**Product**
A lifting clamp station for an EPS foam block cutting line. It parts a cut block into upper and lower packs.

**Who needs it, and why**
- Small foam plants cut each block into packs of loose sheets that lie on one another.
- Two people now take the upper packs off by hand, and sheets slip and break.
- The plants maintain their own lines with hand tools, a welder and trade-counter spares.

**What it must do**
- Take blocks up to 3.8 m long, 1,150 to 1,300 mm wide and 300 kg, at 10 m/min or more. The neighbouring lines convey at 830 mm above the floor.
- Lift upper packs of up to 100 kg, parted anywhere up to 900 mm above the conveying surface, and hold them 100 mm clear.
- Move 1,000 mm up or down within 15 s.
- Let the lower packs run clear downstream before the upper ones come down.
- Keep the next block out meanwhile.
- Collect offcuts up to 80 mm thick that drop at the infeed, reduce them to 60 mm or less, and send them down the plant's duct, which needs 0.65 m³/s at 0.02 bar.

**Limits**
- Floor space 13 x 3.5 m, height 3.7 m, mass 2,200 kg.
- Supply: 380 V three-phase, 50 Hz, fused at 25 A; air at 6 bar.
- A held load stays put if power or air fails.
- No arm may reach the parts that break up scrap (ISO 13857). The line's fence and light curtain guard the rest.
- Indoors, with foam dust and static.

**Volume and cost**
- 40 stations a year.
- Build cost: 25,000 dollars a station.

---

**What the loads come to**

The lift carries 100 kg of foam and two carriages of about 115 kg each: 330 x 9.81 = 3.2 kN. The grip must hold 0.98 kN by friction alone. A 3.8 m block spans 17 rollers, so 300 kg puts about 175 N on each; I size a roller for 300 N.

**Decisions**

1. **Grip from both sides.** Forks need a gap between packs, and the cut faces touch. Suction from above holds only the top sheet. Two side jaws press on many sheets at once, and any sheets above them ride along.

2. **Jaws of upright bars.** Each side has sixteen slotted aluminium bars, 40 x 40 x 640, on an 80 x 40 x 3 beam 4,350 long. The beam is only 40 deep in the direction of the squeeze, so a truss stands 435 outside it, centre to centre. Washers set the end bars 1.6 forward, where the beam bends away. The jaws open to 1,320 and close to 1,120.

3. **Air cylinders to squeeze, rails to carry.** Two twin-rod cylinders a side, bore 63 and stroke 100, give 2 x 1,870 = 3.74 kN at 6 bar. At a friction of 0.28 the jaws hold 2 x 0.28 x 3.74 = 2.1 kN. Separate linear rails would last longer; I left them out for cost. But beam, bars and truss of about 57 kg and half the pack put (57 + 50) x 9.81 / 2 = 525 N sideways on each cylinder, which is too much, so a rail beside each must carry them. Its size has to be worked out from the overhang, it adds cost and mass, and the cylinders must join the beam with play, or rods and rails would bind. Pilot checks lock the air in. At the valves, a burst hose would still drop the pack, so they sit in the cylinders' closing ports, each with a hand vent for repairs; a short line from the opening port releases it. The pack slips below 6 x 0.98 / 2.1 = 2.8 bar. On a 1,300 block the pistons are only 10 out, so the foam may yield 10 x (7 / 3.8 - 1) = 8 a side before that. If a stop catches the jaws on their way in, the locked air pushes them on until it is spent.

4. **One motor for four corners.** Four long air cylinders would be cheap, but nothing would keep them level. Four screw drives cost more. One 1.1 kW brake motor with a 60:1 worm gearbox drives two cross shafts, and four 08B chains hang from those.
   - Force: 200 N m / 0.0346 m = 5.8 kN against 3.2 kN.
   - Brake: the load asks 3.2 kN x 0.0346 m / 60 = 1.8 N m at the motor; the spring brake gives 16.
   - A pair of equal spur gears reverses the rear shaft, so both ends of a carriage hang on inner strands.

5. **Posts that hide half the chain.** The posts are 140 x 60 x 4 tube. The sprocket's axis lies 46 inward of the post's middle, so one strand runs inside the tube and the other 11 off its face. Each post takes half a side's grip, 1.87 kN. On a 3.05 m span that is 1.43 kN m, or 46 MPa in the plain tube. Eight flanged nylon wheels guide each carriage.

6. **Rollers, not a belt, under the block.** The 60 mm rollers stand 222.25 apart, which leaves gaps of 162 for offcuts to fall through. Motorised rollers would break the cost aim, so short chains link 48 plain ones to a single 0.55 kW gearmotor. Its 26 teeth drive 9, for 12.7 m/min. The gearbox gives 110 N m, and a friction limiter passes 90; I estimate 78 to start a full block. Steel comes in 6 m lengths, so the bed is made in two halves of 5,334.

7. **A gate that becomes conveyor.** Upright, it blocks the infeed. Lowered, its three driven rollers carry the block in. The cylinder gives at least 1,682 N x 0.185 m = 310 N m; lifting about 30 kg at 0.4 m asks 118.

8. **Break scrap up on the spot.** Long strips would jam a 200 mm hose. A cleated belt takes them to two toothed rotors and a screen with 50 mm holes.
   - Belt: 68 N m on a radius of 63 pulls 1.1 kN; half the 34 kg belt and 30 kg of scrap at a friction of 0.4 ask about 0.2 kN.
   - Rotors: 280 N m gives 2.9 kN at the teeth. A slip coupling opens at 560 N m.
   - Blower: 3 kW, with a 390 wheel; I estimate 0.74 m³/s at 0.02 bar.

9. **Distance as the guard.** Doors would stop the flow of scrap, so a hooded tunnel keeps arms out. Its lip hangs 112 above the belt, 865 before the discs; ISO 13857 asks 850 behind a slot of up to 120. The hood is two panels with folded edges, because one sheet would span 687 between its folds.

**Making forty a year**

- Frames: S235 tube with walls of mostly 3 to 4 mm, sawn, drilled in jigs and welded. Thin walls keep the mass down.
- Plates, covers and guards: laser-cut, folded where needed. Belt sides, beds and hoods are stainless.
- Lift, feed and crusher drive shafts: bright C45 bar with milled keyways. Rotors and drums turn on S355 stubs. Gears are hobbed.
- Wheels: turned nylon. Jaw bars: stock extrusion, sawn.
- Inlet cone: spun, so it needs only a mandrel. Nothing needs a mould.
- Bought: gearmotors, cylinders, chains, sealed bearings, blower, antistatic hose, valves and sensors.

**Cables and air**

Trunking follows the far side. A drag chain on each front post takes two air lines and a switch cable to its carriage. Slots in the trunking's back let the PVC grow with heat. Motors and frames are earthed, against static too.

**Assembly and service**

1. Set down the crusher, then build the belt and fit its hoods.
2. Place the stands. Stand the front frame, slide on the beams, close with the rear frame, shim the 3 mm fork play and bolt up.
3. Lay both roller beds, close their chains and hang the gate.
4. Mount the lift shafts and drive.
5. Press each wheel's first bearing, then its sleeve, then the second bearing, so that no force passes through the balls.
6. Hang the carriages and level each corner on its M10 screw.
7. Fit cylinders and beams, then the trusses, which go on after the beams have passed the posts.
8. Add blower, hose and controls.

The lift chains tighten at slotted idlers, the scrap belt at jack screws. The crusher's lid lifts out between the low rails.

**Check against the brief**

| Target | Verdict |
|---|---|
| Width 1,150 to 1,300 | Met only for a centred block: 1,317 to 1,117 at the end bars. A 1,300 block has only 8 a side there, so the infeed needs side guides, which aren't in the model yet |
| Length 3.8 m | Met: bars span 4.28 m |
| 100 kg lifted | Not met yet. Grip is 2.1 times the weight, but each cylinder takes about 525 N sideways, twice its catalogue figure; its bushes will wear. To be tested with the rails |
| Parting at 900, 100 clear | Met: the bars' lower ends rise 1,123 above the rollers |
| 1,000 mm in 15 s | Met: 12 s at 84 mm/s |
| 300 kg at 10 m/min | Speed met, at 12.7; starting torque to be tested |
| 830 conveying height | Met: axles at 800, rollers of radius 30 |
| Lower packs clear | Met: 6.06 m beyond the held block |
| Next block kept out | Met by the gate. Its rollers turn whenever the bed runs, so they rub a block that leans on it. The line before must stop it short; the buyer has yet to confirm that |
| Offcuts of 80 | To be tested: 100 are free over the cleats, but only 71 between the rotors' tubes, so the teeth must break an offcut as it enters |
| Pieces of 60 | To be tested: holes are 50, but a strip may pass endways |
| Air in the duct | To be tested. Without a duct the blower would overload its motor, and the cabinet's relay must trip it |
| Load held without power or air | To be tested. A burst hose leaves the checks at the cylinders shut; the pack slips below 2.8 of the 6 bar, by leaks or by foam that yields |
| ISO 13857 at the crusher | Met at rest: 112 and 865. A 150 N push on the lip leaves an estimated 118, too near 120 for a guess: to be measured, and the lip stiffened if it opens further |
| Foam dust and static | Not met yet. Frames are earthed and the hose is antistatic, but the scrap belt is plain PVC and must become an antistatic grade. The fire risk of dust in crusher and blower has to be assessed |
| 13 x 3.5 x 3.7 m | Met: 11.54 x 3.14 x 3.34 |
| 2,200 kg | Estimated at 1,750; a sum of the pieces gives about 1,950, without the rails and side guides. To be weighed with them |
| 25 A | Met when running: motors draw 18.6 A. Crusher and blower start direct on line, so they must start in turn, and the peak be checked against the fuse's curve |
| 25,000 dollars | Not costed; the parts must be priced before release. The single lift motor and the plain rollers serve it; the rails and side guides add to it |

The roller and gate chains run open, so the station relies on the line's fence and light curtain. The curtain doesn't halt jaws that are closing, so it must stand far enough away that they come to rest before anyone reaches them. That distance has to be worked out from their stopping time, and the buyer asked whether the line allows it.

**Next**

The model below doesn't have the rails, the side guides or an antistatic scrap belt. They hold up its release.

With them in place, hold 100 kg while power, air and one hose are cut in turn.

design.py (build123d, millimetres) builds the pieces and their assembly, and ends with product, the parts list, where each made piece names the folder of its shop programs. Its other words: bodies: what moves as one, the first standing still; joins: how the copies of a body hold; joints: a tree, each at 0 in the pose drawn; stops: copies that meet at the end of a range; loops: pins that close a linkage; couples: gears, screws, belts and cables; cables: drawn only; order: each copy with the way it comes from, and how far; show: about six seconds of the product at work; stands: false if it is held, hung or bolted down; mounted: what a wall, door or bench holds; yearly: how many are made in a year; spec: the ratings, loads, sizes and flows of such a product; drives: what moves each axis; tools: tool points with their payload. Part 1 of 6:

FILE: design.py
"""Lifting clamp station (de-stacker) of an EPS block cutting line, with roller conveyor, gate and scrap system.

X runs along the conveyor from the portal's outer face, Y across it, Z up. Side -1 is the near side, end -1 the gate's end.
Tubes are (width, height, wall) and lie along their own Z; plates lie on their own XY; folded strips are a middle line on XY, drawn out along Z.
"""
import itertools
import math
from collections import defaultdict, namedtuple
from contextlib import contextmanager

from build123d import *


X, Y, Z = Vector(1, 0, 0), Vector(0, 1, 0), Vector(0, 0, 1)
BOTH = (-1, 1)
CLEAR = {4: 4.5, 5: 5.5, 6: 6.6, 8: 9, 10: 11, 12: 13, 14: 15.5, 16: 18}  # clearance holes
ACCESS = {6: 16, 8: 15.5, 10: 17.5, 12: 21}  # a head or nut passes one wall of a tube and bears on the other
Key = namedtuple("Key", "width height sunk")
KEYS = {**dict.fromkeys((25, 28, 30), Key(8, 7, 4)), 40: Key(12, 8, 5)}  # DIN 6885, by shaft
SPROCKET_KEY, REVERSE_KEY, WORM_KEY, ROTOR_KEY, BEVEL_KEY = 32, 45, 80, 63, 125  # lengths: their flanks bear under 100 MPa at the rated torques
KEY_ROOM, SHAFT_CHAMFER, LATHE_L, VENT = 0.3, 1, 1000, 4.5
WASHERS = {8: (8.4, 16, 1.6), 10: (10.5, 20, 2), 12: (13, 24, 2.5)}  # ISO 7089
WASHER_T = WASHERS[12][2]

# ---- Chains, ISO 606
Links = namedtuple("Links", "pitch roller inner outer plate tooth hub key")  # a sprocket's hub ends, and its key and set screw lie, so far from the middle of its teeth
B08 = Links(12.7, 8.51, 7.75, 16, 11.8, 7.2, 28.5, 12.5)
INNER_LINK = 11.3  # the width between a link's outer plates
Chain = namedtuple("Chain", "size first second count gap")  # teeth of both sprockets, links, angle of a tooth gap on the first
LIFT_TEETH, ROLLER_TEETH, FEED_TEETH = 17, 9, 26
LIFT_CHAIN = Chain(B08._replace(outer=INNER_LINK), LIFT_TEETH, LIFT_TEETH, 484, 0)
FRONT_CHAIN, REAR_CHAIN = Chain(B08, LIFT_TEETH, LIFT_TEETH, 232, 90), Chain(B08, LIFT_TEETH, LIFT_TEETH, 212, 90)
ROLLER_CHAIN = Chain(B08, ROLLER_TEETH, ROLLER_TEETH, 44, 90)
GATE_CHAIN, MIDDLE_GATE_CHAIN = Chain(B08, ROLLER_TEETH, ROLLER_TEETH, 48, 0), Chain(B08, ROLLER_TEETH, ROLLER_TEETH, 48, 180)
FEED_CHAIN = Chain(B08, ROLLER_TEETH, FEED_TEETH, 54, 0)


def pitch_radius(size, teeth):
    return size.pitch / 2 / math.sin(math.pi / teeth)


def lean(chain, distance):
    return math.asin((pitch_radius(chain.size, chain.first) - pitch_radius(chain.size, chain.second)) / distance)


def span(chain):
    """Distance of the two sprockets."""
    a = 0
    for _ in range(4):
        distance = (chain.count - chain.first * (0.5 + a / math.pi) - chain.second * (0.5 - a / math.pi)) * chain.size.pitch / 2 / math.cos(a)
        a = lean(chain, distance)
    return distance


# ---- Gantry
MID, POST_GAP, POST_Y, POST_TOP, FRAME_TOP = 1565, 2730, 820, 3075, 3050
POST_TUBE, PORTAL_TUBE, TIE_TUBE = (140, 60, 4), (60, 60, 3), (40, 60, 3)
TOP_TUBE, LOW_TUBE = (120, 60, 4), (100, 60, 3)
POST_FACE, POST_SIDE = POST_TUBE[0] / 2, POST_TUBE[1] / 2
POST_OFF = POST_GAP / 2 + POST_FACE
INSIDE_Y, OUTSIDE_Y = POST_Y - POST_SIDE, POST_Y + POST_SIDE
FOOT, FOOT_HOLES = (220, 160, 12), (170, 110)
IDLER_WINDOW = (110, 26)  # the chain passes from inside the post to its face
POST_Z = FOOT[2]
HEAD, HEAD_WINDOW = (200, 152, 12), (96, 26)
PORTAL_Z, TIE_Z, CROSS_X = 485, 540, 1900
TOP_Z, LOW_Z = FRAME_TOP - TOP_TUBE[0] / 2, 515
CHAIN_GAP = 50  # between a post and the end of a beam
BEAM_SPAN = POST_GAP - 2 * CHAIN_GAP
CHEEK_FROM, CHEEK_L, CHEEK_T, CHEEK_BOLTS = -28, 245, 8, (-10, 45)  # measured inward from the post's middle
TOP_CHEEK, LOW_CHEEK = (3000, 148, 80), (LOW_Z, 110, 56)  # middle, height, distance of the bolts
FORK_PLAY, PACKER, PACKER_X = 3, (104, 96), 177  # the inner cheek stands off on a packer; a shim, chosen to suit, fills the play
CRUSH_TUBE, CRUSH_HOLE = (18, 2.5), 18.5  # in the posts, round the cheeks' screws
CROSS_PLATE, CROSS_BOLTS = (150, 80, 8), 110

# ---- Lift
PILLOW_H, PILLOW_FOOT, PILLOW_BOLTS, PILLOW_LOCK, PILLOW_Y = 42.9, (165, 48, 17), 121, 19.5, 725  # UCP206
HEAVY_WASHER = (CLEAR[12], 30, 6)  # DIN 7349, over the slots in its feet
SHAFT_D, SHAFT_Z, SHAFT_ENDS = 30, POST_TOP + HEAD[2] + PILLOW_H, (-835, 835)
Gear = namedtuple("Gear", "module teeth bore hub length key")
GEAR_W, BACKLASH, GEAR_PLAY = 30, 0.3, 0.07  # the bores are E8, as bright bar keeps its size
REVERSE_GEAR, REVERSE_Y = Gear(3, 58, SHAFT_D, 56, 50, REVERSE_KEY), 860  # the two shafts turn opposite ways
COUNTER_OFF, COUNTER_Y = REVERSE_GEAR.module * REVERSE_GEAR.teeth, (PILLOW_Y, POST_Y + 5)
COUNTER_PAD, PAD_RISER, RISER_OFF = (168, 150, HEAD[2]), (20, POST_TOP - FRAME_TOP), 35
SHAFT_OFF = (span(FRONT_CHAIN) + COUNTER_OFF + span(REAR_CHAIN)) / 2
SHAFT_IN = POST_OFF - SHAFT_OFF  # from the post's middle: one strand runs inside the post
IDLER_Z, IDLER_W, IDLER_SPACER, CHAIN_TAKE_UP = SHAFT_Z - span(LIFT_CHAIN), 18, (25, 6), 20  # idlers and feed drive are clamped in slots
IDLER_SLOT, DRIVE_CHAIN_Y = (CLEAR[12] + CHAIN_TAKE_UP, CLEAR[12]), 780
RIDER, RIDER_OFF, RIDER_LIFT = (50, 32), 230, 70  # it lifts a drive chain's slack strand, and takes up a pitch of wear
RIDER_BRACKET, RIDER_Z = (50, 180, 8), SHAFT_Z + pitch_radius(B08, LIFT_TEETH) - (B08.plate + RIDER[0]) / 2
RIDER_Y = DRIVE_CHAIN_Y - B08.outer / 2 + RIDER[1]
SHAFT_KEYS = [(y, SPROCKET_KEY) for y in (B08.key - POST_Y, DRIVE_CHAIN_Y - B08.key, POST_Y - B08.key)]
Gearmotor = namedtuple("Gearmotor", "centres size half bore circle neck motor length ratio gland")
LIFT_UNIT = Gearmotor(75, 86, 56, SHAFT_D, 115, 112, 176, 370, 60, -1)  # NMRV075 on a frame 90 brake motor
FEED_UNIT = Gearmotor(63, 72, 53, 25, 95, 95, 156, 237, 60, -1)  # NMRV063 on frame 80
BELT_UNIT = Gearmotor(50, 60, 43, 25, 85, 80, 138, 215, 40, 1)  # NMRV050 on frame 71
CRUSHER_UNIT = Gearmotor(85, 115, 120, 40, 165, 350, 220, 355, 15, -1)  # helical bevel gearbox on frame 100L
UNIT_COLLAR, UNIT_FEET, UNIT_FOOT_T, CRUSHER_FOOT_T = 18, (120, 90), 13, 22
MOTOR_BOX, MOTOR_GLAND = (92, 85), (22, 20)  # the terminal box: its width, and how far it lies behind the flange
SIDE_BOX, SIDE_BOX_AT = (110, 42), Vector(-195, 60, 148)  # the crusher motor's stands out toward the conveyor: width and height; its floor from the flange's centre
LIFT_AT = Vector(MID - SHAFT_OFF + span(FRONT_CHAIN), 680, SHAFT_Z)
LIFT_STUB = (LIFT_AT.Y - 125, REVERSE_Y + REVERSE_GEAR.length)
COUNTER_ENDS = (PILLOW_Y - 27, LIFT_STUB[1])
RIDER_X = (LIFT_AT.X - RIDER_OFF, LIFT_AT.X + COUNTER_OFF + RIDER_OFF)
SHELF, GUSSET, GUSSET_OFF = (200, 175, 10), (140, 90, 8), 82
ENCODER = (76, 80, 108)  # diameter; from and to, off the gearbox's middle
LIFT_RANGE = (-650, 550)
BUFFER, STOP_LUG, STOP_LUG_IN, BUFFER_IN = (30, 20), (44, 50, 10), 38, 48  # the wheels land on them, should the switches fail

# ---- Carriages and clamps
CARRIAGE_TUBE, CARRIAGE_Z, CARRIAGE_H = (60, 40, 3), 1574, 430
WHEEL_D, WHEEL_L, WHEEL_FLANGE, WHEEL_RIB, WHEEL_Z, WHEEL_PLAY = 66, 45, (86, 10), 36, 196, 0.15
WHEEL_Y = POST_SIDE + WHEEL_D / 2 + WHEEL_PLAY
WHEEL_BEARING = (20, 27, 42, 12)  # 6004: bore, inner ring, outside, width
WHEEL_PLATE_OFF, WHEEL_PLATE, FLANGE_PLAY = 22, (176, 110, 10), 0.5
SLEEVE_COLLAR = (26, WHEEL_PLATE_OFF - WHEEL_FLANGE[1] - FLANGE_PLAY - WASHER_T)  # the washer under it is a shim, chosen to suit the welded frames
EAR_SCREWS = [(s * 38, -42, 0) for s in BOTH]  # a wheel plate is screwed to an ear as thick as itself
UPRIGHT_OFF = POST_GAP / 2 - WHEEL_PLATE_OFF - 2 * WHEEL_PLATE[2]
CARRIAGE_SPAN = 2 * (UPRIGHT_OFF - CARRIAGE_TUBE[0])
LINK_PLATE, LINK_LUG = (24.5, 24, 1.6), 14  # attachment link 08B-1 M2
ANCHOR, ANCHOR_TONGUE, ANCHOR_Z, ANCHOR_THREAD = (24, 20, 70), 28, 75, (32, 37)  # the link lies so far above the carriage's middle
ANCHOR_LUG, ANCHOR_SCREW = (ANCHOR[0], 36, 8), 13  # each corner hangs on an M10 screw, which levels it by 8 either way
CLAMP_Z, CLAMP_TUBE, CLAMP_Y, CLAMP_MID, CLAMP_L, CLAMP_BOLTS = 1540, (80, 40, 3), 700, 1510, 4350, 25
CLAMP_RANGE = (-40, 60)  # the cylinders' stroke: the jaws stand 1,320 to 1,120 apart
CYLINDER_OFF, CYLINDER, CYLINDER_BORE, CYLINDER_PLATE, CYLINDER_GAP = 1090, (78, 162, 149), 63, (70, 158, 12), 10
PLATE_HOLES, REAR_HOLES, GUIDE_RODS = (50, 130), (58, 142), (25, 62, 250)  # the rods stand out behind the body, except on the last of the stroke
PORT_CHECK = (22, 24)  # the pilot check in the port that shuts: its diameter, and how much it lengthens the fitting
CYLINDER_PORTS, FITTING, SWITCH_SLOT = {1: (38, -132), -1: (-38, -17)}, (17, 22), 16  # in the free side: the port that shuts and the one that opens; a push-in fitting's flats and length
T_SLOT_OFF, T_SLOT_MOUTH, T_SLOT_ROOM, T_SLOT_BOLTS = 55, (11, 10), (17.8, 18.5), (22, 88)  # for M10 hexagon heads: widths and depths; the bolts from the front face
CYLINDER_PAD, MOUNT, MOUNT_Y = (78, 160, 8), (120, CARRIAGE_H - 2 * CARRIAGE_TUBE[0], 10), 840
CYLINDER_Y = CLAMP_Y + CLAMP_TUBE[1] / 2 + CYLINDER_PAD[2] + CYLINDER_PLATE[2] + CYLINDER_GAP - CLAMP_RANGE[0]
BAR, BAR_L, BAR_Z, BAR_SLEEVE, BAR_HOLE = 40, 640, 1403, 20, 6.8
BAR_SLOT = [(4.1, 20), (4.1, 17), (11, 17), (11, 13), (5.5, 7.5)]  # half of one slot, for M8 T-bolts
SLEEVE_TUBE, T_LIP = (15, 3), BAR_SLOT[0][1] - BAR_SLOT[1][1]
T_NECK = 2.5  # a T-bolt's square neck lies between the slot's lips, and keeps it from turning with its nut
BAR_MID, BAR_PAIR, BAR_PITCH, BAR_END = 1535, 200, 555, 2140
BAR_X = [CLAMP_MID - BAR_END, *(BAR_MID + k * BAR_PITCH + s * BAR_PAIR / 2 for k in range(-3, 4) for s in BOTH), CLAMP_MID + BAR_END]
BAR_PROUD = {x: WASHERS[8][2] * (x in (BAR_X[0], BAR_X[-1])) for x in BAR_X}  # a washer sets the end bars forward by what the beam bends away
TRUSS_TUBE, TRUSS_Y, TRUSS_L, TRUSS_FOOT, TRUSS_SCREWS = (30, 30, 2), 1135, 3536, (74, 50, 6), 54  # the truss is screwed on after the beam has passed the posts
STRUT_REACH = TRUSS_Y - TRUSS_TUBE[1] / 2 - CLAMP_Y - CLAMP_TUBE[1] / 2 - TRUSS_FOOT[2]
STRUTS = {"End strut": (1855, -15), "Square strut": (865, 0), "Diagonal strut": (305, 45)}  # foot from the middle, lean outward
DRAG_X, DRAG_PITCH, DRAG_WALL, DRAG_Z = 120, 30, 2.5, (1880, 2900)
DRAG, DRAG_HANGING, DRAG_LAP = (45, 27), (39, 21), 470  # the hanging links go with the carriage as one piece, and pass so far into those on the post
DRAG_BEND, DRAG_R, DRAG_LEAN = Vector(1003, 1110), 100, 10  # the bend's centre, and how both strands lean toward the post above it
DRAG_SCREWS, DRAG_BRACKET_W, DRAG_BRACKET_T = (338, 362), 45, 3
DRAG_BRACKET = [(375, 841.5), (270, 841.5), (270, 1010), (98, 1010)]

# ---- Conveyor
ROLLER_X, ROLLER_Z, ROLLER_PITCH, BED_ROLLERS, BEDS = -1085, 800, span(ROLLER_CHAIN), 24, 2
ROLLER_TUBE, ROLLER_FROM, ROLLER_L, AXLE_D, AXLE_THREAD = (60, 1.5), -390, 819, 15, (18, 24)
ROLLER_PLAY = 1  # along the axle, so that its screws can't pinch the bearings
ROLLER_BEARING, ROLLER_PLUG, ROLLER_ROWS = (15, 20.4, 32, 9), 20, (18, 38)  # 6002
CUP_RIM, HEAD_L, HEAD_HUB, HEAD_BUSH = 2, ROLLER_ROWS[1] + 6, 24, 18
RAIL, RAIL_Z, RAIL_Y = (180, 50, 4), 736, {-1: -490, 1: 440}  # both channels open toward +Y
RAIL_L, RAIL_X, RAIL_BOTTOM = BED_ROLLERS * ROLLER_PITCH, ROLLER_X - ROLLER_PITCH / 2, RAIL_Z - RAIL[0] / 2
AXLE_L = RAIL_Y[1] - RAIL_Y[-1] - RAIL[2]
LAST_X = ROLLER_X + (BEDS * BED_ROLLERS - 1) * ROLLER_PITCH
AXLE_STAY, STAY_HOLE = (50, RAIL[0] - 2 * RAIL[2], 6), 23.8  # in the near channel, it bears the driven roller's axle close to the chain
SPLICE, SPLICE_HOLES, SPLICE_Z = (166, 64, 8), [(s * x, k * 18) for x in (22, 68) for s in BOTH for k in BOTH], 748
LEG_CAP, SEAT_BOLTS, SEAT_IN = (120, 54, 8), 84, 27
LEG_TUBE, CHAIR_TUBE, LEG_FOOT, LEG_Y, LEG_TIES = (50, 50, 3), (40, 50, 3), (130, 130, 8), 465, (280, 540)
STAND_BEAM, STAND_LEG, STAND_CAP_T, STAND_X, STAND_Y = (120, 80, 4), (120, 60, 4), 3, -190, 897
STANDS, TIE_X = (3960, 6100, 9150), MID + POST_OFF + POST_FACE - TIE_TUBE[0] / 2
CHAIR_Z = TIE_Z + TIE_TUBE[1] / 2
FEED_PLATE, FEED_PLATE_DROP, FEED_BOLTS = (160, 290, 8), 84, [(s * 45, z) for s in BOTH for z in (695, 745)]
FEED_AT = Vector(LAST_X, RAIL_Y[-1] - FEED_PLATE[2] - FEED_UNIT.half, ROLLER_Z - span(FEED_CHAIN))
LIMITER, LIMITER_HUB, LIMITER_ENDS, LIMITER_LOCK = 89, 42, (-20, 42), -15  # friction torque limiter of size 350; its ends and set screw from the sprocket's middle
FEED_ROW = ROLLER_FROM - ROLLER_ROWS[1]
FEED_STUB = (FEED_AT.Y - FEED_UNIT.half - UNIT_COLLAR, FEED_ROW + LIMITER_ENDS[1])
FEED_GUARD, FEED_GUARD_W = [(1, -FEED_PLATE_DROP), (1, -64), (114, -64), (114, 184)], 150  # off the plate, and above the gearbox's output
FEED_GUARD_STEP, FEED_GUARD_SCREWS = (RAIL[1] + 2, 70), [(s * 50, -76) for s in BOTH]

# ---- Gate; places are measured from its pivot
ARM_TUBE, LEVER_TUBE, GATE_TUBE, GATE_Y = (50, 30, 3), (40, 30, 3), (40, 40, 3), 516
SPACER_TUBE = (20, 2)  # between a roller and the near arm
GATE_VENT = 100  # from the cross tube's end, clear of the lug
ARM_FROM, ARM_L, GATE_PITCH, GATE_ROLLERS = -125, 890, span(GATE_CHAIN), 3
GATE_ROLLER_L, PIVOT_L = ROLLER_L + GATE_Y - RAIL_Y[1], 1150
LEVER_Z, LEVER_REACH, LEVER_TAIL = 85, 304, 25
PIVOT_PLATE, PIVOT_PLAY = (80, RAIL[0], 6), 0.2  # closes the far channel, to carry the axle next to the gate's bearing
LEVER_WAY = Vector(-1, 0, -1).normalized()
GATE_CROSS = Vector(-ARM_TUBE[0] / 2, 0, LEVER_Z) + LEVER_WAY * LEVER_REACH
RAM_STROKE, RAM_SHUT, RAM_E, RAM_PIN, LUG_T, LUG_R = 370, 624, 75, 16, 15, 18  # ISO 15552, bore 63
CLEVIS, CLEVIS_SPACER = (70, 40), (22, 2.5)  # rear clevis MP2 of that standard: over its cheeks and between them
RAM_FRONT = Vector(ROLLER_X - RAM_STROKE / 2, 0, ROLLER_Z - RAM_STROKE / 2)
RAM_REAR = RAM_FRONT + X * (RAM_SHUT + RAM_STROKE)
Flanged = namedtuple("Flanged", "length width bolts hole flange hub ring reach bore")
KFL002, UCFL205, UCFL208 = Flanged(67, 42, 53, 7, 6.5, 13, 22, 22, 15), Flanged(130, 68, 99, 16, 14, 27, 34, 36, 25), Flanged(175, 100, 144, 16, 15, 36, 52, 51, 40)
COLLAR = (25, 12)  # DIN 705

# ---- Scrap belt
DRUM_X, DRUM_Z, DRUM_TUBE, DRUM_L, DRUM_DISC, DRUM_SHAFT = (-1900, 770), 200, (120, 4), 1320, 8, 25
STUB_D, STUB_DISCS, STUB_IN, DRUM_NECK = 40, (6, 124), 135, (674, 687)  # a stub stands in two discs, so far inside its tube; the cone down to the journal
BELT_W, BELT_T, BELT_Y, BELT_ENDS, SIDE_T, TAKE_UP = 1300, 3, 690, (-2000, 845), 3, 50
JACK, JACK_X, JACK_Y, JACK_BOLTS = (25, 30, 80), DRUM_X[0] + 82, 20, (150, 175)  # the blocks of the screws that tension the belt
BELT_TOP, SIDE_FOOT, SIDE_TOP = DRUM_Z + DRUM_TUBE[0] / 2 + BELT_T, 110, 405
BELT_SIDE = [(-28, SIDE_FOOT + SIDE_T / 2), (SIDE_T / 2, SIDE_FOOT + SIDE_T / 2), (SIDE_T / 2, SIDE_TOP - SIDE_T / 2), (40, SIDE_TOP - SIDE_T / 2)]
BED_L, BED_HOLES, BED_BOLT_Z, BED_T = 830, (115, 715), 235, 1.5  # the sheets that the belt slides on
BED_TOP, RIB_TUBE, RIB_L, BED_RIBS = BELT_TOP - BELT_T - 0.5, (20, 40, 1.5), 2 * BELT_Y - 8, (60, BED_L / 2, BED_L - 60)
BED_X = [-1810 + k * BED_L for k in range(3)]
BED_BOLTS = [x + hole for x in BED_X for hole in BED_HOLES]
BED = [(s * (BELT_Y - BED_T / 2), z) for s, z in ((-1, 215), (-1, BED_TOP - BED_T / 2), (1, BED_TOP - BED_T / 2), (1, 215))]
BELT_LEG, BELT_LEG_W, BELT_LEG_T, BELT_LEG_X, BELT_LEG_BOLTS = [(2.5, 200), (2.5, 2.5), (75, 2.5)], 80, 5, (-1560, 430), (135, 180)
SKIRT = [(0, 398), (0, 338), (-2, 333), (-58, 265), (-60, 267), (-5, 334), (-3, 339), (-3, 398)]  # off the side's inner face; it laps the belt by 20
SKIRT_T, SKIRT_BAR, SKIRT_Z, SKIRT_PITCH = -SKIRT[-1][0], (3, 25), 385, 390  # a flat bar clamps it to the side
BELT_L = BELT_ENDS[1] - BELT_ENDS[0]
SKIRT_SCREWS = [BELT_L / 2 + (k - 3.5) * SKIRT_PITCH for k in range(8)]
CLEAT, CLEAT_L, CLEATS, CLEAT_X = (16, 8, 12), 1240, 40, 45  # foot, crest and height of the cross ridges, which end short of the skirts; where one of them lies
HOOD_X, HOOD_L, HOOD_W, HOOD_T, HOOD_Y, HOOD_SCREWS = 347, 330, 2 * (BELT_Y + 40), 1.5, BELT_Y + 25, (40, 290)
HOOD = [(HOOD_T / 2, 22), (HOOD_T / 2, HOOD_T / 2), (HOOD_L - HOOD_T / 2, HOOD_T / 2), (HOOD_L - HOOD_T / 2, 22)]  # both edges are folded up, to stiffen it
TRAY_L, TRAY_T, TRAY_W, TRAY_Y, TRAY_SCREWS = 351, 1, 2 * BELT_Y - 4, BELT_Y - 16, (45, 305)  # two trays close the underside for that length
TRAY_X = [682 - k * TRAY_L for k in (1, 2)]
TRAY = [(TRAY_T / 2, -20), (TRAY_T / 2, -TRAY_T / 2), (TRAY_L - TRAY_T / 2, -TRAY_T / 2), (TRAY_L - TRAY_T / 2, -20)]
TAIL_COVER, TAIL_COVER_SCREWS = [(260, -20), (260, -BED_T / 2), (-4, -BED_T / 2), (-4, 165), (-24, 165)], (40, 220)  # round the driven drum's nip
MOUTH_GUARD, MOUTH_GUARD_Z, MOUTH_GUARD_X, MOUTH_SCREWS = [(-32, 1), (0, 1), (0, 125)], (116, 398), 676, [(-19, z) for z in (200, 314)]
TORQUE_ARM, TORQUE_T, TORQUE_SLEEVE, TORQUE_D = 250, 6, 58, 22
BELT_AT = Vector(DRUM_X[0], BELT_Y + SIDE_T + TORQUE_SLEEVE + TORQUE_T + BELT_UNIT.half, DRUM_Z)
DRUM_END = BELT_Y + 45
STUB_ENDS, TAIL_ENDS = [(DRUM_L / 2 - STUB_IN, end) for end in (DRUM_END, BELT_AT.Y + BELT_UNIT.half + UNIT_COLLAR)]

# ---- Crusher
CRUSHER_X, CRUSHER_Y, CRUSHER_ENDS, CRUSHER_H, CRUSHER_T, FLOOR_Z, SHEET_T = 950, 810, (680, 1105), 430, 8, 37, 3
WALL_Y, FLOOR_TOP = CRUSHER_Y + CRUSHER_T, FLOOR_Z + SHEET_T
MOUTH_BAR, MOUTH_X, MOUTH_TIE = (2 * CRUSHER_Y, 67, SHEET_T), CRUSHER_ENDS[0] + 4, (8, 20)  # they close the mouth below and above the belt
BASE_T, DRIVE_BASE, GUARD_BASE, BASE_WINDOW = 10, (780, 1200, 620), (780, 1120, 190), (170, 200)  # from x, to x, width
BASE_TONGUE, GEARBOX_PAD = (640, 80), (60, 25, 60)  # the drive's base reaches forward under the side cover: to x, width
BASE_ANCHORS = {-1: [(220, 120), (220, 590), (-145, 590)], 1: [(s * 150, 30) for s in BOTH]}
CRUSHER_AT = Vector(CRUSHER_X, -1260, BASE_T + GEARBOX_PAD[1] + CRUSHER_UNIT.size)
ROTOR_D, ROTOR_TUBE, ROTOR_L, END_DISC_T = STUB_D, (89, 5), 1580, 6
DISC, DISC_TEETH, DISC_PITCH, DISCS = (190, 140, 6), 8, 70, 20  # the two rows pass 29 apart, and 20 from the other rotor's tube
ROTOR_GEAR, GEAR_Y = Gear(4, 40, ROTOR_D, 70, 70, ROTOR_KEY), 900
ROTOR_Z = (CRUSHER_AT.Z + ROTOR_GEAR.module * ROTOR_GEAR.teeth, CRUSHER_AT.Z)
BEARING_PLATE, PLATE_BOLTS, PLATE_BOLT_Z, LIFTING_EYE = (230, 330, 8), 81, CRUSHER_H - 24, (20, 18, 24)  # it closes the slot that the rotors drop in by; its eye: radius, hole, reach
BEARING_Y, PLATE_TOP = WALL_Y + BEARING_PLATE[2], CRUSHER_H - 5
COUPLING, COUPLING_LOCKS = [(70, 12), (105, 25), (145, 62), (105, 130), (85, 160)], (6, 148)  # each diameter, and where it ends
COUNTER_PLATE, COUNTER_X = (2 * CRUSHER_Y, DRUM_Z - FLOOR_TOP, SHEET_T), 849  # it keeps the lower rotor from sweeping scrap back under the belt
SCREEN_X, HOPPER_X, HOPPER_MOUTH, SPIGOT, SPIGOT_L = 1052, 1480, 110, (200, 3), 240
SCREEN = [(SHEET_T / 2, FLOOR_TOP), (SHEET_T / 2, CRUSHER_H - SHEET_T / 2), (CRUSHER_ENDS[1] - SCREEN_X, CRUSHER_H - SHEET_T / 2)]
# strips break on the screen's blind face behind the nip; the blower's air passes its two low rows at 8 m/s, and sweeps the floor
SCREEN_HOLE, SCREEN_PITCH, SCREEN_ROWS = 50, 66, {69: 24, 125: 23}
SPIGOT_Z, HOPPER_END = FLOOR_TOP + SPIGOT[0] / 2 - SPIGOT[1], (240, 220, SHEET_T)  # its sill lies level with the floor
ROOF_Z = (CRUSHER_H - SHEET_T, SPIGOT_Z + HOPPER_END[1] / 2)
LEDGE, LEDGE_X, LEDGE_L = [(-SHEET_T / 2, CRUSHER_H - 45), (-SHEET_T / 2, CRUSHER_H - SHEET_T / 2), (-70, CRUSHER_H - SHEET_T / 2)], CRUSHER_X - PLATE_BOLTS, 362
LEDGE_BOLTS = [2 * k * PLATE_BOLTS for k in (-1, 0, 1)]
LID, LID_X, LID_SCREWS = (405, 1540, 2), 882.5, (260, 1510)  # it lifts out between the low rails
GUARD_R, GUARD_T, GUARD_FOOT, GUARD_TOP = 125, 2, 38, 400
GUARD_Y, GUARD_W = 895, {-1: 170, 1: 85}  # over the coupling on the near side, over the gears on the far side
GUARD = [(-GUARD_R - GUARD_FOOT, 1), (-GUARD_R, 1), (-GUARD_R, GUARD_TOP), (GUARD_R, GUARD_TOP), (GUARD_R, 1), (GUARD_R + GUARD_FOOT, 1)]
GUARD_SCREW = GUARD_R + 22
WING, WING_H, WING_SCREWS = [(25, 1), (0, 1), (0, GUARD_Y - GUARD_T - WALL_Y)], 280, [(14, z) for z in (50, 250)]
SLOT_COVER, SLOT_COVER_W, SLOT_COVER_SCREWS = [(32, 1), (1, 1), (1, 340)], 90, [(s * 32, 20) for s in BOTH]  # it goes over the shafts first, and closes a guard's slot
SLOT_COVER_Y = {-1: GUARD_Y + GUARD_W[-1] + GUARD_T + 0.5, 1: GUARD_Y + 0.5}
SIDE_COVER_X, SIDE_COVER_H = (MOUTH_GUARD_X - CRUSHER_X, CRUSHER_ENDS[1] - CRUSHER_X - GUARD_T / 2), CRUSHER_H - BASE_T  # it boxes in the bearings on the near side, flush with the mouth guard, the top and the back
SIDE_COVER_W, SIDE_COVER_FOOT, SIDE_COVER_SCREW = GUARD_Y - GUARD_T - WALL_Y, 30, 18
SIDE_COVER = [(0, SIDE_COVER_H - GUARD_T / 2), (SIDE_COVER_W - GUARD_T / 2, SIDE_COVER_H - GUARD_T / 2), (SIDE_COVER_W - GUARD_T / 2, 0)]
SIDE_COVER_END = [(SIDE_COVER_FOOT, GUARD_T / 2), (0, GUARD_T / 2), (0, SIDE_COVER_H)]
SIDE_COVER_SCREWS = [x + s * SIDE_COVER_SCREW for s, x in zip(BOTH, SIDE_COVER_X)]

# ---- Entry hood: with the belt hood, it makes a tunnel that keeps an arm from the crusher's discs
ENTRY_SLOT, ENTRY_REACH = 112, 865  # its lip above the belt, and before the discs; ISO 13857 allows a slot of 120 at 850
ENTRY_X, ENTRY_SEAM = CRUSHER_X - DISC[0] / 2 - ENTRY_REACH, 2
ENTRY_L, ENTRY_LIP = HOOD_X - ENTRY_SEAM - ENTRY_X, SIDE_TOP - BELT_TOP - ENTRY_SLOT
ENTRY_HOOD = [(HOOD_T / 2, -ENTRY_LIP), (HOOD_T / 2, HOOD_T / 2), (ENTRY_L - HOOD_T / 2, HOOD_T / 2), (ENTRY_L - HOOD_T / 2, HOOD[0][1])]
ENTRY_SCREWS = (HOOD_SCREWS[0], ENTRY_L - HOOD_SCREWS[0])
LIP_PLAY, LIP_RELIEF = 3, 5  # the lip hangs between the skirt bars; beside it the sheet is cut back past the bend
LIP_NOTCH = HOOD_W / 2 - (BELT_Y - SKIRT_T - SKIRT_BAR[0] - LIP_PLAY)

# ---- Blower
BLOWER_AT, SCROLL_W, SCROLL_R, SCROLL_STEP, TONGUE = Vector(2200, -1290, 400), 170, 245, 42, 55
IMPELLER_D, BLADE_ROOT = 390, 36  # the wheel that suits the 3 kW motor
INLET_COLLAR, INLET_FLANGE, INLET_SCREWS = (326, 45), (380, 10), (352, 8)  # on the scroll: diameter and length; diameter and thickness; circle and count
INLET_T, CONE_H, CONE_BENDS, INLET_TUBE_L = 1.5, 50, (6, 6), 125
INLET_TUBE, INLET_L = (SPIGOT[0], INLET_T), INLET_COLLAR[1] + CONE_H + INLET_TUBE_L
CONE = [(SPIGOT[0] / 2 - INLET_T, -INLET_T / 2), (106, -INLET_T / 2), (160, CONE_H - 1.5 * INLET_T), (INLET_FLANGE[0] / 2, CONE_H - 1.5 * INLET_T)]  # radius and height of its middle line
OUTLET, OUTLET_Z = 230, (290, 530)  # flange and mouth above the axis
SKID_TUBE, SKID_X, SKID_Y = (50, 50, 5), (1620, 2480), (-1490, -1655, -1795, -1905)
PEDESTAL_BOLTS, PEDESTAL_T, PULLEY_Y, PULLEY, V_BELT = 140, 8, SKID_Y[3], (125, 40), (10, 8)
FAN_UNIT, FAN_FEET, FAN_FOOT_T = Gearmotor(0, 100, 0, 28, 0, 0, 196, 312, 1, 0), (160, 140, 63), 10  # IEC 100L B3
FAN_AT = Vector(1850, SKID_Y[2] - FAN_FEET[2], SKID_TUBE[1] + FAN_UNIT.size)
BELT_GUARD, BELT_GUARD_W = [(1690, 1), (1735, 1), (1735, 180), (2130, 445), (2310, 445), (2310, 1), (2355, 1)], 76
BELT_GUARD_SCREWS = (1708, 2337)
SKID_SLOT, SKID_ACCESS, SKID_ANCHOR = (70, CLEAR[10]), 25, 70  # the motor slides on carriage bolts, to take the belt and tension it
HOSE_D, HOSE_LAP, HOSE_BEND, HOSE_RIB = 203, 50, 160, (3, 30)
HOSE_WAY = [(1830, 0, SPIGOT_Z), (1960, -170, 325), (2160, -540, 180), (BLOWER_AT.X, -940, BLOWER_AT.Z)]

# ---- Controls
SENSOR_RAIL, SENSOR_RAIL_L, SENSOR_X, SENSOR_SCREWS = (40, 14), 300, 3040, (60, 240)
SENSORS, SENSOR_PITCH = {600: 765, 2150: 2285}, 46  # each rail's foot and the middle of its two switches
SENSOR_BRACKET, SENSOR_BRACKET_W, SENSOR_BRACKET_T = [(14, 1), (-24, 1), (-24, 40)], 80, 2
POST_DUCT, LOW_DUCT, RAIL_DUCT = (640, 2900), (380, 2750), (2700, 9000)  # each run is one length
POST_DUCT_W, LOW_DUCT_W, RAIL_DUCT_W, LOW_SEAMS = 40, 80, 45, (1270, 2520)
DUCT_DEPTH, DUCT_T, DUCT_BARB, DUCT_PITCH = 40, 1.5, 0.6, 550
DUCT_SLOT = (20, CLEAR[4])  # in the trunking's back, along the run: they take up the scatter of the screws' pitch, and let the PVC grow with heat
RAIL_DUCT_Z, VALVE_Z, VALVE_SCREWS = 690, 285, 60
STOP_BOX, STOP_Y, STOP_SCREWS = (72, 50), 855, 50
BELT_STOP, RAIL_STOP = (-1300, 300), (8500, RAIL_Z)  # two more buttons, on the near side
TERMINAL, TERMINAL_Y, TERMINAL_SCREWS, POWER_Z, SIGNAL_Z = (160, 200, 90), 837, 220, 170, 420  # two boxes behind the far leg of the stand
POWER_GLANDS, SIGNAL_GLANDS = [(36 * k, 45) for k in range(-2, 3)], [(30 * k + 15, z) for z in (18, 44, 70) for k in range(-3, 3)]
POWER_GLAND, SIGNAL_GLAND, POWER_SOCKET, SIGNAL_SOCKET = (24, 28), (15, 22), (43, 140, 29), (43, 93, 29)  # M20 and M12: flats, length; housings 24B and 10B
CLIP, EYE_CLIP_Z, RAM_CLIP = (10, 4, 1), 735, (-38, 250)  # where the cable lies from the screw, and the tab's thickness
RELIEF, RELIEF_Z, RELIEF_SCREWS, DRAG_LANE = (DRAG[0], 18, 12), DRAG_Z[1] + 2, 34, 9
EARTH_T, EARTH_L, EARTH_BAR = 0.8, 18, 12  # each unit has a bonding screw of its own
POST_EARTH, STAND_EARTH, BELT_EARTH, BASE_EARTH, SKID_EARTH = (50, 410), 110, 70, (-95, 178), 200
EYES, EYE_Z, EYE_ARM_Z, EYE_ARM_L, EYE_PLATE, EYE_BOLTS = {1: -930, -1: 6760}, 842, 690, 500, (110, 60, 6), 76
EYE_BOX, EYE_BOX_Z, EYE_WINDOW, EYE_SCREWS = (150, 250, 280), 595, 60, 30


# ---------------------------------------------------------------- Features
UP = (Align.CENTER, Align.CENTER, Align.MIN)


def at(point, way=Z, x=None):
    """A place: the piece's origin at point, its Z along way, its X along x."""
    return Plane(origin=Vector(point), x_dir=x, z_dir=way).location


def rod(d, points, way, length, mode=Mode.ADD):
    with Locations(*[at(point, way) for point in points]):
        Cylinder(d / 2, length, align=UP, mode=mode)


def holes(d, points, way, depth):
    rod(d, points, way, depth, Mode.SUBTRACT)


def access_holes(d, size, places, way, access=None):
    """For screws in the wall of a tube that lies toward way; places are (x, z)."""
    wall = way * size[1] / 2
    holes(CLEAR[d], [Vector(x, 0, z) + wall for x, z in places], -way, size[2])
    holes(access or ACCESS[d], [Vector(x, 0, z) - wall for x, z in places], way, size[2])


def barrel(d, z0, z1, mode=Mode.ADD):
    rod(d, [(0, 0, z0)], Z, z1 - z0, mode)


def block(x, y, z, mode=Mode.ADD):
    with Locations((sum(x) / 2, sum(y) / 2, sum(z) / 2)):
        Box(x[1] - x[0], y[1] - y[0], z[1] - z[0], mode=mode)


def about(width):
    return -width / 2, width / 2


def grid(across, along, z=0):
    return [(i * across / 2, j * along / 2, z) for i in BOTH for j in BOTH]


def bolt_circle(d, z=0):
    return grid(d / math.sqrt(2), d / math.sqrt(2), z)


def hollow_section(size):
    with BuildSketch() as section:
        if len(size) == 2:
            Circle(size[0] / 2)
            Circle(size[0] / 2 - size[1], mode=Mode.SUBTRACT)
        else:
            w, h, wall = size
            RectangleRounded(w, h, 2 * wall)
            RectangleRounded(w - 2 * wall, h - 2 * wall, wall, mode=Mode.SUBTRACT)
    return section.sketch


def tube(size, length, start=0, end=0):
    """A sawn tube along Z; start and end are its mitres."""
    spare = size[0] * bool(start or end)
    extrude(Pos(0, 0, -spare) * hollow_section(size), amount=length + 2 * spare)
    if spare:
        for z, mitre, keep in ((0, start, Keep.TOP), (length, end, Keep.BOTTOM)):
            split(bisect_by=Plane((0, 0, z), z_dir=Z.rotate(Axis.Y, -mitre)), keep=keep)


def outline(corners, radius=0):
    with BuildSketch() as shape:
        Polygon(*corners, align=None)
        if radius:
            fillet(shape.vertices(), radius)
    return shape.sketch


def plate(size, radius=4, centre=(0, 0)):
    extrude(outline([(centre[0] + i * size[0] / 2, centre[1] + j * size[1] / 2) for i, j in ((-1, -1), (1, -1), (1, 1), (-1, 1))], radius), amount=size[2], dir=Z)


def slot(length, width, plane, depth):
    with BuildSketch(plane) as opening:
        SlotOverall(length, width)
    extrude(opening.sketch, amount=depth, dir=plane.z_dir, mode=Mode.SUBTRACT)


def folds(line, t, radii=None):
    """Each bend of a strip: where it starts and ends on the middle line, its centre, angle and inside radius."""
    points, found = [Vector(*p) for p in line], []
    for k, (a, b, c) in enumerate(zip(points, points[1:], points[2:])):
        into, out, inside = (b - a).normalized(), (c - b).normalized(), radii[k] if radii else t
        angle = math.atan2(into.cross(out).Z, into.dot(out))
        back = (inside + t / 2) * abs(math.tan(angle / 2))
        found.append((b - into * back, b + out * back, b - into * back + Z.cross(into) * math.copysign(inside + t / 2, angle), math.degrees(angle), inside))
    return found


def strip_section(line, t, radii=None):
    first, last = [Vector(*p) for p in line[:2]], [Vector(*p) for p in line[-2:]]
    edges, ends = [], []
    for side in BOTH:
        here = begin = first[0] + Z.cross((first[1] - first[0]).normalized()) * side * t / 2
        for start, _, centre, angle, inside in folds(line, t, radii):
            radial = (start - centre).normalized() * (inside + t / 2 - side * math.copysign(t / 2, angle))
            arc = [centre + radial.rotate(Axis.Z, angle * k / 2) for k in range(3)]
            if (arc[0] - here).length > 1e-4:
                edges.append(Edge.make_line(here, arc[0]))
            edges.append(Edge.make_three_point_arc(*arc))
            here = arc[2]
        finish = last[1] + Z.cross((last[1] - last[0]).normalized()) * side * t / 2
        edges.append(Edge.make_line(here, finish))
        ends.append((begin, finish))
    return Face(Wire(edges + [Edge.make_line(a, b) for a, b in zip(*ends)]))


def strip(line, t, width, radii=None):
    extrude(strip_section(line, t, radii), amount=width, dir=Z)


def two_circles(r1, r2, distance):
    """Two circles on X and what lies between their tangents."""
    a = math.asin((r1 - r2) / distance)
    with BuildSketch() as shape:
        Circle(r1)
        with Locations((distance, 0)):
            Circle(r2)
        Polygon(*[(x + r * math.sin(a), s * r * math.cos(a)) for x, r, s in ((0, r1, -1), (distance, r2, -1), (distance, r2, 1), (0, r1, 1))], align=None)
    return shape.sketch


def layer(sketch, z0, z1, mode=Mode.ADD):
    extrude(Pos(0, 0, z0) * sketch, amount=z1 - z0, dir=Z, mode=mode)


def keyed_bore(d, z0, z1, play=0):
    width, height, sunk = KEYS[d]
    barrel(d + play, z0, z1, Mode.SUBTRACT)
    block((0, d / 2 + height - sunk + KEY_ROOM), about(width), (z0, z1), Mode.SUBTRACT)


def keyways(d, start, keys):
    """On +X; keys are (place, length)."""
    for place, length in keys:
        slot(length, KEYS[d].width, Plane((d / 2 - KEYS[d].sunk, 0, place - start), x_dir=Z, z_dir=X), d)


def keyed_bar(d, ends, keys=()):
    """A bright bar from ends[0] to ends[1]."""
    with BuildPart() as bar:
        barrel(d, 0, ends[1] - ends[0])
        if ends[1] - ends[0] <= LATHE_L:  # longer ones are only deburred
            chamfer(bar.edges().filter_by(GeomType.CIRCLE), SHAFT_CHAMFER)
        keyways(d, ends[0], keys)
    return bar.part


def cut_tube(size, length, start=0, end=0, vent=False):
    with BuildPart() as part:
        tube(size, length, start, end)
        if vent:
            holes(VENT, [(0, -size[1] / 2, length / 2)], Y, size[2])
    return part.part


def cut_plate(size, d=0, points=(), radius=4, centre=(0, 0)):
    with BuildPart() as part:
        plate(size, radius, centre)
        if d:
            holes(d, points, Z, size[2])
    return part.part


def turned(profile):
    with BuildPart() as part:
        revolve(Plane.XZ * outline(profile), Axis.Z)
    return part.part


def bush(bore, outside, length):
    return turned([(bore / 2, 0), (outside / 2, 0), (outside / 2, length), (bore / 2, length)])

# ---------------------------------------------------------------- Gantry
BUFFER_Z = [CARRIAGE_Z + s * (WHEEL_Z + WHEEL_D / 2 + BUFFER[1]) + travel for s, travel in zip(BOTH, LIFT_RANGE)]


def duct_screws(ends):
    return range(ends[0] + 30, ends[1], DUCT_PITCH)


def guide_post(end, side):
    """+X looks into the gantry."""
    out = Y * -end * side
    with BuildPart() as post:
        tube(POST_TUBE, POST_TOP - POST_Z)
        slot(*IDLER_SLOT, Plane((SHAFT_IN, -POST_SIDE, IDLER_Z - POST_Z), x_dir=Z, z_dir=Y), POST_TUBE[1])
        slot(*IDLER_WINDOW, Plane((POST_FACE, 0, IDLER_Z - POST_Z), x_dir=Z, z_dir=-X), POST_TUBE[2])
        access_holes(12, POST_TUBE, [(x, z + s * pitch / 2 - POST_Z) for z, _, pitch in (TOP_CHEEK, LOW_CHEEK) for s in BOTH for x in CHEEK_BOLTS], -out, CRUSH_HOLE)
        tapped = [(4, DRAG_X - MID + POST_OFF + s * RELIEF_SCREWS / 2, RELIEF_Z + RELIEF[2] / 2) for s in BOTH if end < 0]
        if side > 0 and end < 0:
            tapped += [(4, *POST_EARTH), *[(5, 0, VALVE_Z + s * VALVE_SCREWS / 2) for s in BOTH]]
        if side > 0 and end > 0:
            tapped += [(4, MID + POST_OFF - SENSOR_X, foot + z) for foot in SENSORS for z in SENSOR_SCREWS]
            holes(4, [(-POST_FACE, 0, z - POST_Z) for z in duct_screws(POST_DUCT)], X, POST_TUBE[2])
        for d, x, z in tapped:
            holes(d, [Vector(x, 0, z - POST_Z) + out * POST_SIDE], -out, POST_TUBE[2])
    return post.part


def make_near_front_post():
    return guide_post(-1, -1)


def make_far_front_post():
    return guide_post(-1, 1)


def make_near_rear_post():
    return guide_post(1, -1)


def make_far_rear_post():
    return guide_post(1, 1)


def make_post_foot():
    return cut_plate(FOOT, CLEAR[16], grid(*FOOT_HOLES), 10)  # M16 floor anchors


def make_post_head():
    """+Y looks toward the conveyor."""
    with BuildPart() as head:
        plate(HEAD, 8, (HEAD[0] / 2 - POST_FACE, HEAD[1] / 2 - POST_SIDE))
        extrude(outline([(SHAFT_IN + i * HEAD_WINDOW[0] / 2, j * HEAD_WINDOW[1] / 2) for i, j in ((-1, -1), (1, -1), (1, 1), (-1, 1))], 5), amount=HEAD[2], dir=Z, mode=Mode.SUBTRACT)
        holes(12, [(SHAFT_IN + s * PILLOW_BOLTS / 2, POST_Y - PILLOW_Y, 0) for s in BOTH], Z, HEAD[2])
    return head.part


def make_portal_leg():
    return cut_tube(PORTAL_TUBE, FRAME_TOP - PORTAL_TUBE[0] / 2 - PORTAL_Z, end=45)


def make_portal_header():
    return cut_tube(PORTAL_TUBE, 2 * POST_Y, -45, 45)


def make_rear_tie():
    return cut_tube(TIE_TUBE, 2 * INSIDE_Y, vent=True)


def make_top_beam():
    """+Y looks outward."""
    with BuildPart() as beam:
        tube(TOP_TUBE, BEAM_SPAN)
        access_holes(12, TOP_TUBE, [(0, CROSS_X + s * CROSS_BOLTS / 2 - MID + BEAM_SPAN / 2) for s in BOTH], -Y)
    return beam.part


def make_near_low_rail():
    return cut_tube(LOW_TUBE, BEAM_SPAN)


def make_far_low_rail():
    """+Y looks outward, and carries the trunking."""
    with BuildPart() as rail:
        tube(LOW_TUBE, BEAM_SPAN)
        holes(4, [(0, LOW_TUBE[1] / 2, x - MID + BEAM_SPAN / 2) for x in duct_screws(LOW_DUCT)], -Y, LOW_TUBE[2])
    return rail.part


def make_stop_lug():
    """Its edge on y = 0 is welded to a post; +X looks into the gantry."""
    return cut_plate(STOP_LUG, CLEAR[8], [(BUFFER_IN, WHEEL_Y - POST_SIDE, 0)], 2, (STOP_LUG_IN, STOP_LUG[1] / 2))


def cheek(height, pitch):
    return cut_plate((CHEEK_L, height, CHEEK_T), CLEAR[12], [(x, s * pitch / 2, 0) for x in CHEEK_BOLTS for s in BOTH], centre=(CHEEK_FROM + CHEEK_L / 2, 0))


def make_top_cheek():
    return cheek(*TOP_CHEEK[1:])


def make_low_cheek():
    return cheek(*LOW_CHEEK[1:])


def make_cheek_packer():
    return cut_plate((*PACKER, FORK_PLAY), radius=2)


def cheek_shim(height, pitch):
    length = POST_FACE - CHEEK_FROM
    return cut_plate((length, height, FORK_PLAY), CLEAR[12], [(x, s * pitch / 2, 0) for x in CHEEK_BOLTS for s in BOTH], centre=(CHEEK_FROM + length / 2, 0))


def make_top_shim():
    return cheek_shim(*TOP_CHEEK[1:])


def make_low_shim():
    return cheek_shim(*LOW_CHEEK[1:])


def make_crush_sleeve():
    return cut_tube(CRUSH_TUBE, POST_TUBE[1] - POST_TUBE[2])


def make_cross_beam():
    return cut_tube(TIE_TUBE, 2 * (INSIDE_Y - CROSS_PLATE[2]), vent=True)


def make_cross_plate():
    return cut_plate(CROSS_PLATE, CLEAR[12], [(s * CROSS_BOLTS / 2, 0, 0) for s in BOTH])


def make_gearbox_shelf():
    return cut_plate(SHELF, CLEAR[10], grid(*UNIT_FEET), centre=(0, INSIDE_Y - SHELF[1] / 2 - LIFT_AT.Y))


def make_shelf_gusset():
    with BuildPart() as gusset:
        extrude(outline([(0, 0), (GUSSET[0], 0), (GUSSET[0], 15), (15, GUSSET[1]), (0, GUSSET[1])]), amount=GUSSET[2], dir=Z)
    return gusset.part


# ---------------------------------------------------------------- Lift drive
IDLER_SPACER_L = POST_SIDE - POST_TUBE[2] - IDLER_W / 2


def make_lift_shaft():
    return keyed_bar(SHAFT_D, SHAFT_ENDS, SHAFT_KEYS)


COUNTER_KEYS = [(DRIVE_CHAIN_Y - B08.key, SPROCKET_KEY), (REVERSE_Y + REVERSE_GEAR.length / 2, REVERSE_KEY)]
LIFT_STUB_KEYS = [(LIFT_AT.Y, WORM_KEY), *COUNTER_KEYS]


def make_lift_drive_shaft():
    return keyed_bar(LIFT_UNIT.bore, LIFT_STUB, LIFT_STUB_KEYS)


def make_countershaft():
    return keyed_bar(SHAFT_D, COUNTER_ENDS, COUNTER_KEYS)


def make_countershaft_pad():
    return cut_plate(COUNTER_PAD, 12, grid(PILLOW_BOLTS, COUNTER_Y[1] - COUNTER_Y[0]))


def make_pad_riser():
    with BuildPart() as riser:
        block(about(PAD_RISER[0]), about(PAD_RISER[1]), (0, COUNTER_PAD[1]))
    return riser.part


def gear_profile(size):
    tip, bore = size.module * (size.teeth + 2) / 2, (size.bore + GEAR_PLAY) / 2
    return [(bore, 0), (tip, 0), (tip, GEAR_W), (size.hub / 2, GEAR_W), (size.hub / 2, size.length), (bore, size.length)]


def spur_gear(size):
    """Involute teeth of 20 degrees, with a tooth on +X."""
    pitch, pressure = size.module * size.teeth / 2, math.radians(20)
    base, root, tip = pitch * math.cos(pressure), pitch - 1.25 * size.module, pitch + size.module

    def flank(r, side, k):
        roll = math.acos(min(base / r, 1))
        half = math.pi / 2 / size.teeth - BACKLASH / 2 / pitch + math.tan(pressure) - pressure - math.tan(roll) + roll
        return Vector(r, 0).rotate(Axis.Z, 360 * k / size.teeth + side * math.degrees(half))

    with BuildPart() as gear:
        with BuildSketch():
            with BuildLine():
                for k in range(size.teeth):
                    for side in BOTH:
                        ThreePointArc(*[flank(r, side, k) for r in (root, pitch, tip)])
                    Line(flank(tip, -1, k), flank(tip, 1, k))
                    Line(flank(root, 1, k), flank(root, -1, k + 1))
            make_face()
        extrude(amount=GEAR_W, dir=Z)
        barrel(size.hub, GEAR_W, size.length)
        keyed_bore(size.bore, 0, size.length, GEAR_PLAY)
        holes(6, [(0, 0, (GEAR_W + size.length) / 2)], Y, size.hub)
    return gear.part


def make_reversing_gear():
    return spur_gear(REVERSE_GEAR)


def make_idler_spacer():
    return cut_tube(IDLER_SPACER, IDLER_SPACER_L)


def make_rider_bracket():
    """Its edge on y = 0 is welded to the top beam."""
    with BuildPart() as bracket:
        plate(RIDER_BRACKET, 3, (0, RIDER_BRACKET[1] / 2))
        slot(RIDER_LIFT + CLEAR[10], CLEAR[10], Plane((0, RIDER_Z - FRAME_TOP + RIDER_LIFT / 2, 0), x_dir=Y, z_dir=Z), RIDER_BRACKET[2])
    return bracket.part


def make_chain_rider():
    return bush(10, *RIDER)


def teeth_outline(size, teeth):
    """A sprocket with a tooth gap on +X."""
    r, seat = pitch_radius(size, teeth), 0.52 * size.roller
    flank = X.rotate(Axis.Z, 30)
    root = Vector(r, 0) + Z.cross(flank) * seat
    tip = root + flank * size.pitch * 0.6
    with BuildSketch() as gap:
        with BuildLine():
            ThreePointArc(root, (r - seat, 0), (root.X, -root.Y))
            Polyline((root.X, -root.Y), (tip.X, -tip.Y), tip, root)
        make_face()
    with BuildSketch() as wheel:
        Circle(r + 0.22 * size.pitch)
        with PolarLocations(0, teeth):
            add(gap.sketch, mode=Mode.SUBTRACT)
    return wheel.sketch


def hub_size(size, teeth):
    return round(2 * pitch_radius(size, teeth) - size.plate - 4)


def make_sprocket(size, teeth, bore):
    with BuildPart() as sprocket:
        layer(teeth_outline(size, teeth), *about(size.tooth))
        barrel(hub_size(size, teeth), 0, size.hub)
        keyed_bore(bore, -size.hub, size.hub)
        holes(6, [(0, 0, size.key)], Y, hub_size(size, teeth))
    return sprocket.part


def make_idler_sprocket():
    with BuildPart() as sprocket:
        layer(teeth_outline(B08, LIFT_TEETH), *about(B08.tooth))
        barrel(44, -6, 6)
        barrel(24.1, -6, 6, Mode.SUBTRACT)
    return sprocket.part


def make_idler_ring():
    return bush(12.1, 24, IDLER_W)


def chain_pins(chain):
    """The pins, clockwise from the top of the first sprocket; the second lies on +X."""
    distance, pitch = span(chain), chain.size.pitch
    a = lean(chain, distance)
    r1, r2, run, wrap = pitch_radius(chain.size, chain.first), pitch_radius(chain.size, chain.second), distance * math.cos(a) / pitch, chain.second * (0.5 - a / math.pi)
    a, pins = math.degrees(a), []
    phase = round((90 - a - chain.gap) * chain.first / 360, 6) % 1
    for s in (k + phase for k in range(chain.count)):
        if s < run:
            pins.append(Vector(s * pitch, r1).rotate(Axis.Z, -a))
        elif s < run + wrap:
            pins.append(X * distance + (Y * r2).rotate(Axis.Z, -a - (s - run) * 360 / chain.second))
        elif s < 2 * run + wrap:
            pins.append(X * distance + Vector((run + wrap - s) * pitch, -r2).rotate(Axis.Z, a))
        else:
            pins.append((Y * -r1).rotate(Axis.Z, a - (s - 2 * run - wrap) * 360 / chain.first))
    return pins


def second_gap(chain, place):
    """The way a tooth gap of the second sprocket points, with the chain at that place."""
    pin = max(chain_pins(chain), key=lambda p: p.X)
    return ((place * Pos(pin)).position - (place * Pos(span(chain), 0, 0)).position).normalized()


def make_chain(chain):
    size, (r1, r2) = chain.size, [pitch_radius(chain.size, n) for n in (chain.first, chain.second)]
    band = two_circles(r1 + size.plate / 2, r2 + size.plate / 2, span(chain)) - two_circles(r1 - size.plate / 2, r2 - size.plate / 2, span(chain))
    with BuildPart() as loop:
        layer(band, -size.outer / 2, -size.inner / 2)
        layer(band, size.inner / 2, size.outer / 2)
        rod(size.roller, [p - Z * size.inner / 2 for p in chain_pins(chain)], Z, size.inner)
    return loop.part


def make_pillow_block():
    """UCP206 with its outer ring; the shaft lies on Z and the foot toward -Y."""
    length, width, foot = PILLOW_FOOT
    with BuildPart() as housing:
        block(about(length), (-PILLOW_H, foot - PILLOW_H), about(width))
        fillet(housing.edges().filter_by(Axis.Y), 12)
        layer(outline([(-44, foot - PILLOW_H), (44, foot - PILLOW_H), (38, 12), (-38, 12)]), -13, 13)
        barrel(82, -15.5, 15.5)
        rod(7, [(0, 38, 0)], Y, 14)  # grease nipple
        barrel(39.8, -width, width, Mode.SUBTRACT)
        for s in BOTH:
            rod(62, [(0, 0, s * 9.5)], Z * s, width, Mode.SUBTRACT)
            slot(21, 17, Plane((s * PILLOW_BOLTS / 2, -PILLOW_H, 0), x_dir=X, z_dir=Y), foot)
    return housing.part


def make_pillow_ring():
    with BuildPart() as ring:
        barrel(39.7, -16, 24)
        barrel(SHAFT_D, -16, 24, Mode.SUBTRACT)
        holes(6, [(0, 0, PILLOW_LOCK)], Y, 20)
    return ring.part


# Gearmotors: the output lies on Z, the motor's axis along -X at y = centres
def along_motor(unit, d, x0, x1, mode=Mode.ADD):
    """A round from x0 to x1 behind the motor's flange."""
    rod(d, [(-unit.neck - x0, unit.centres, 0)], -X, x1 - x0, mode)


def wheel_size(unit):
    return 2 * unit.centres - 26


def finned_length(unit):
    return min(unit.length - 0.4 * unit.motor, 1.15 * unit.motor)
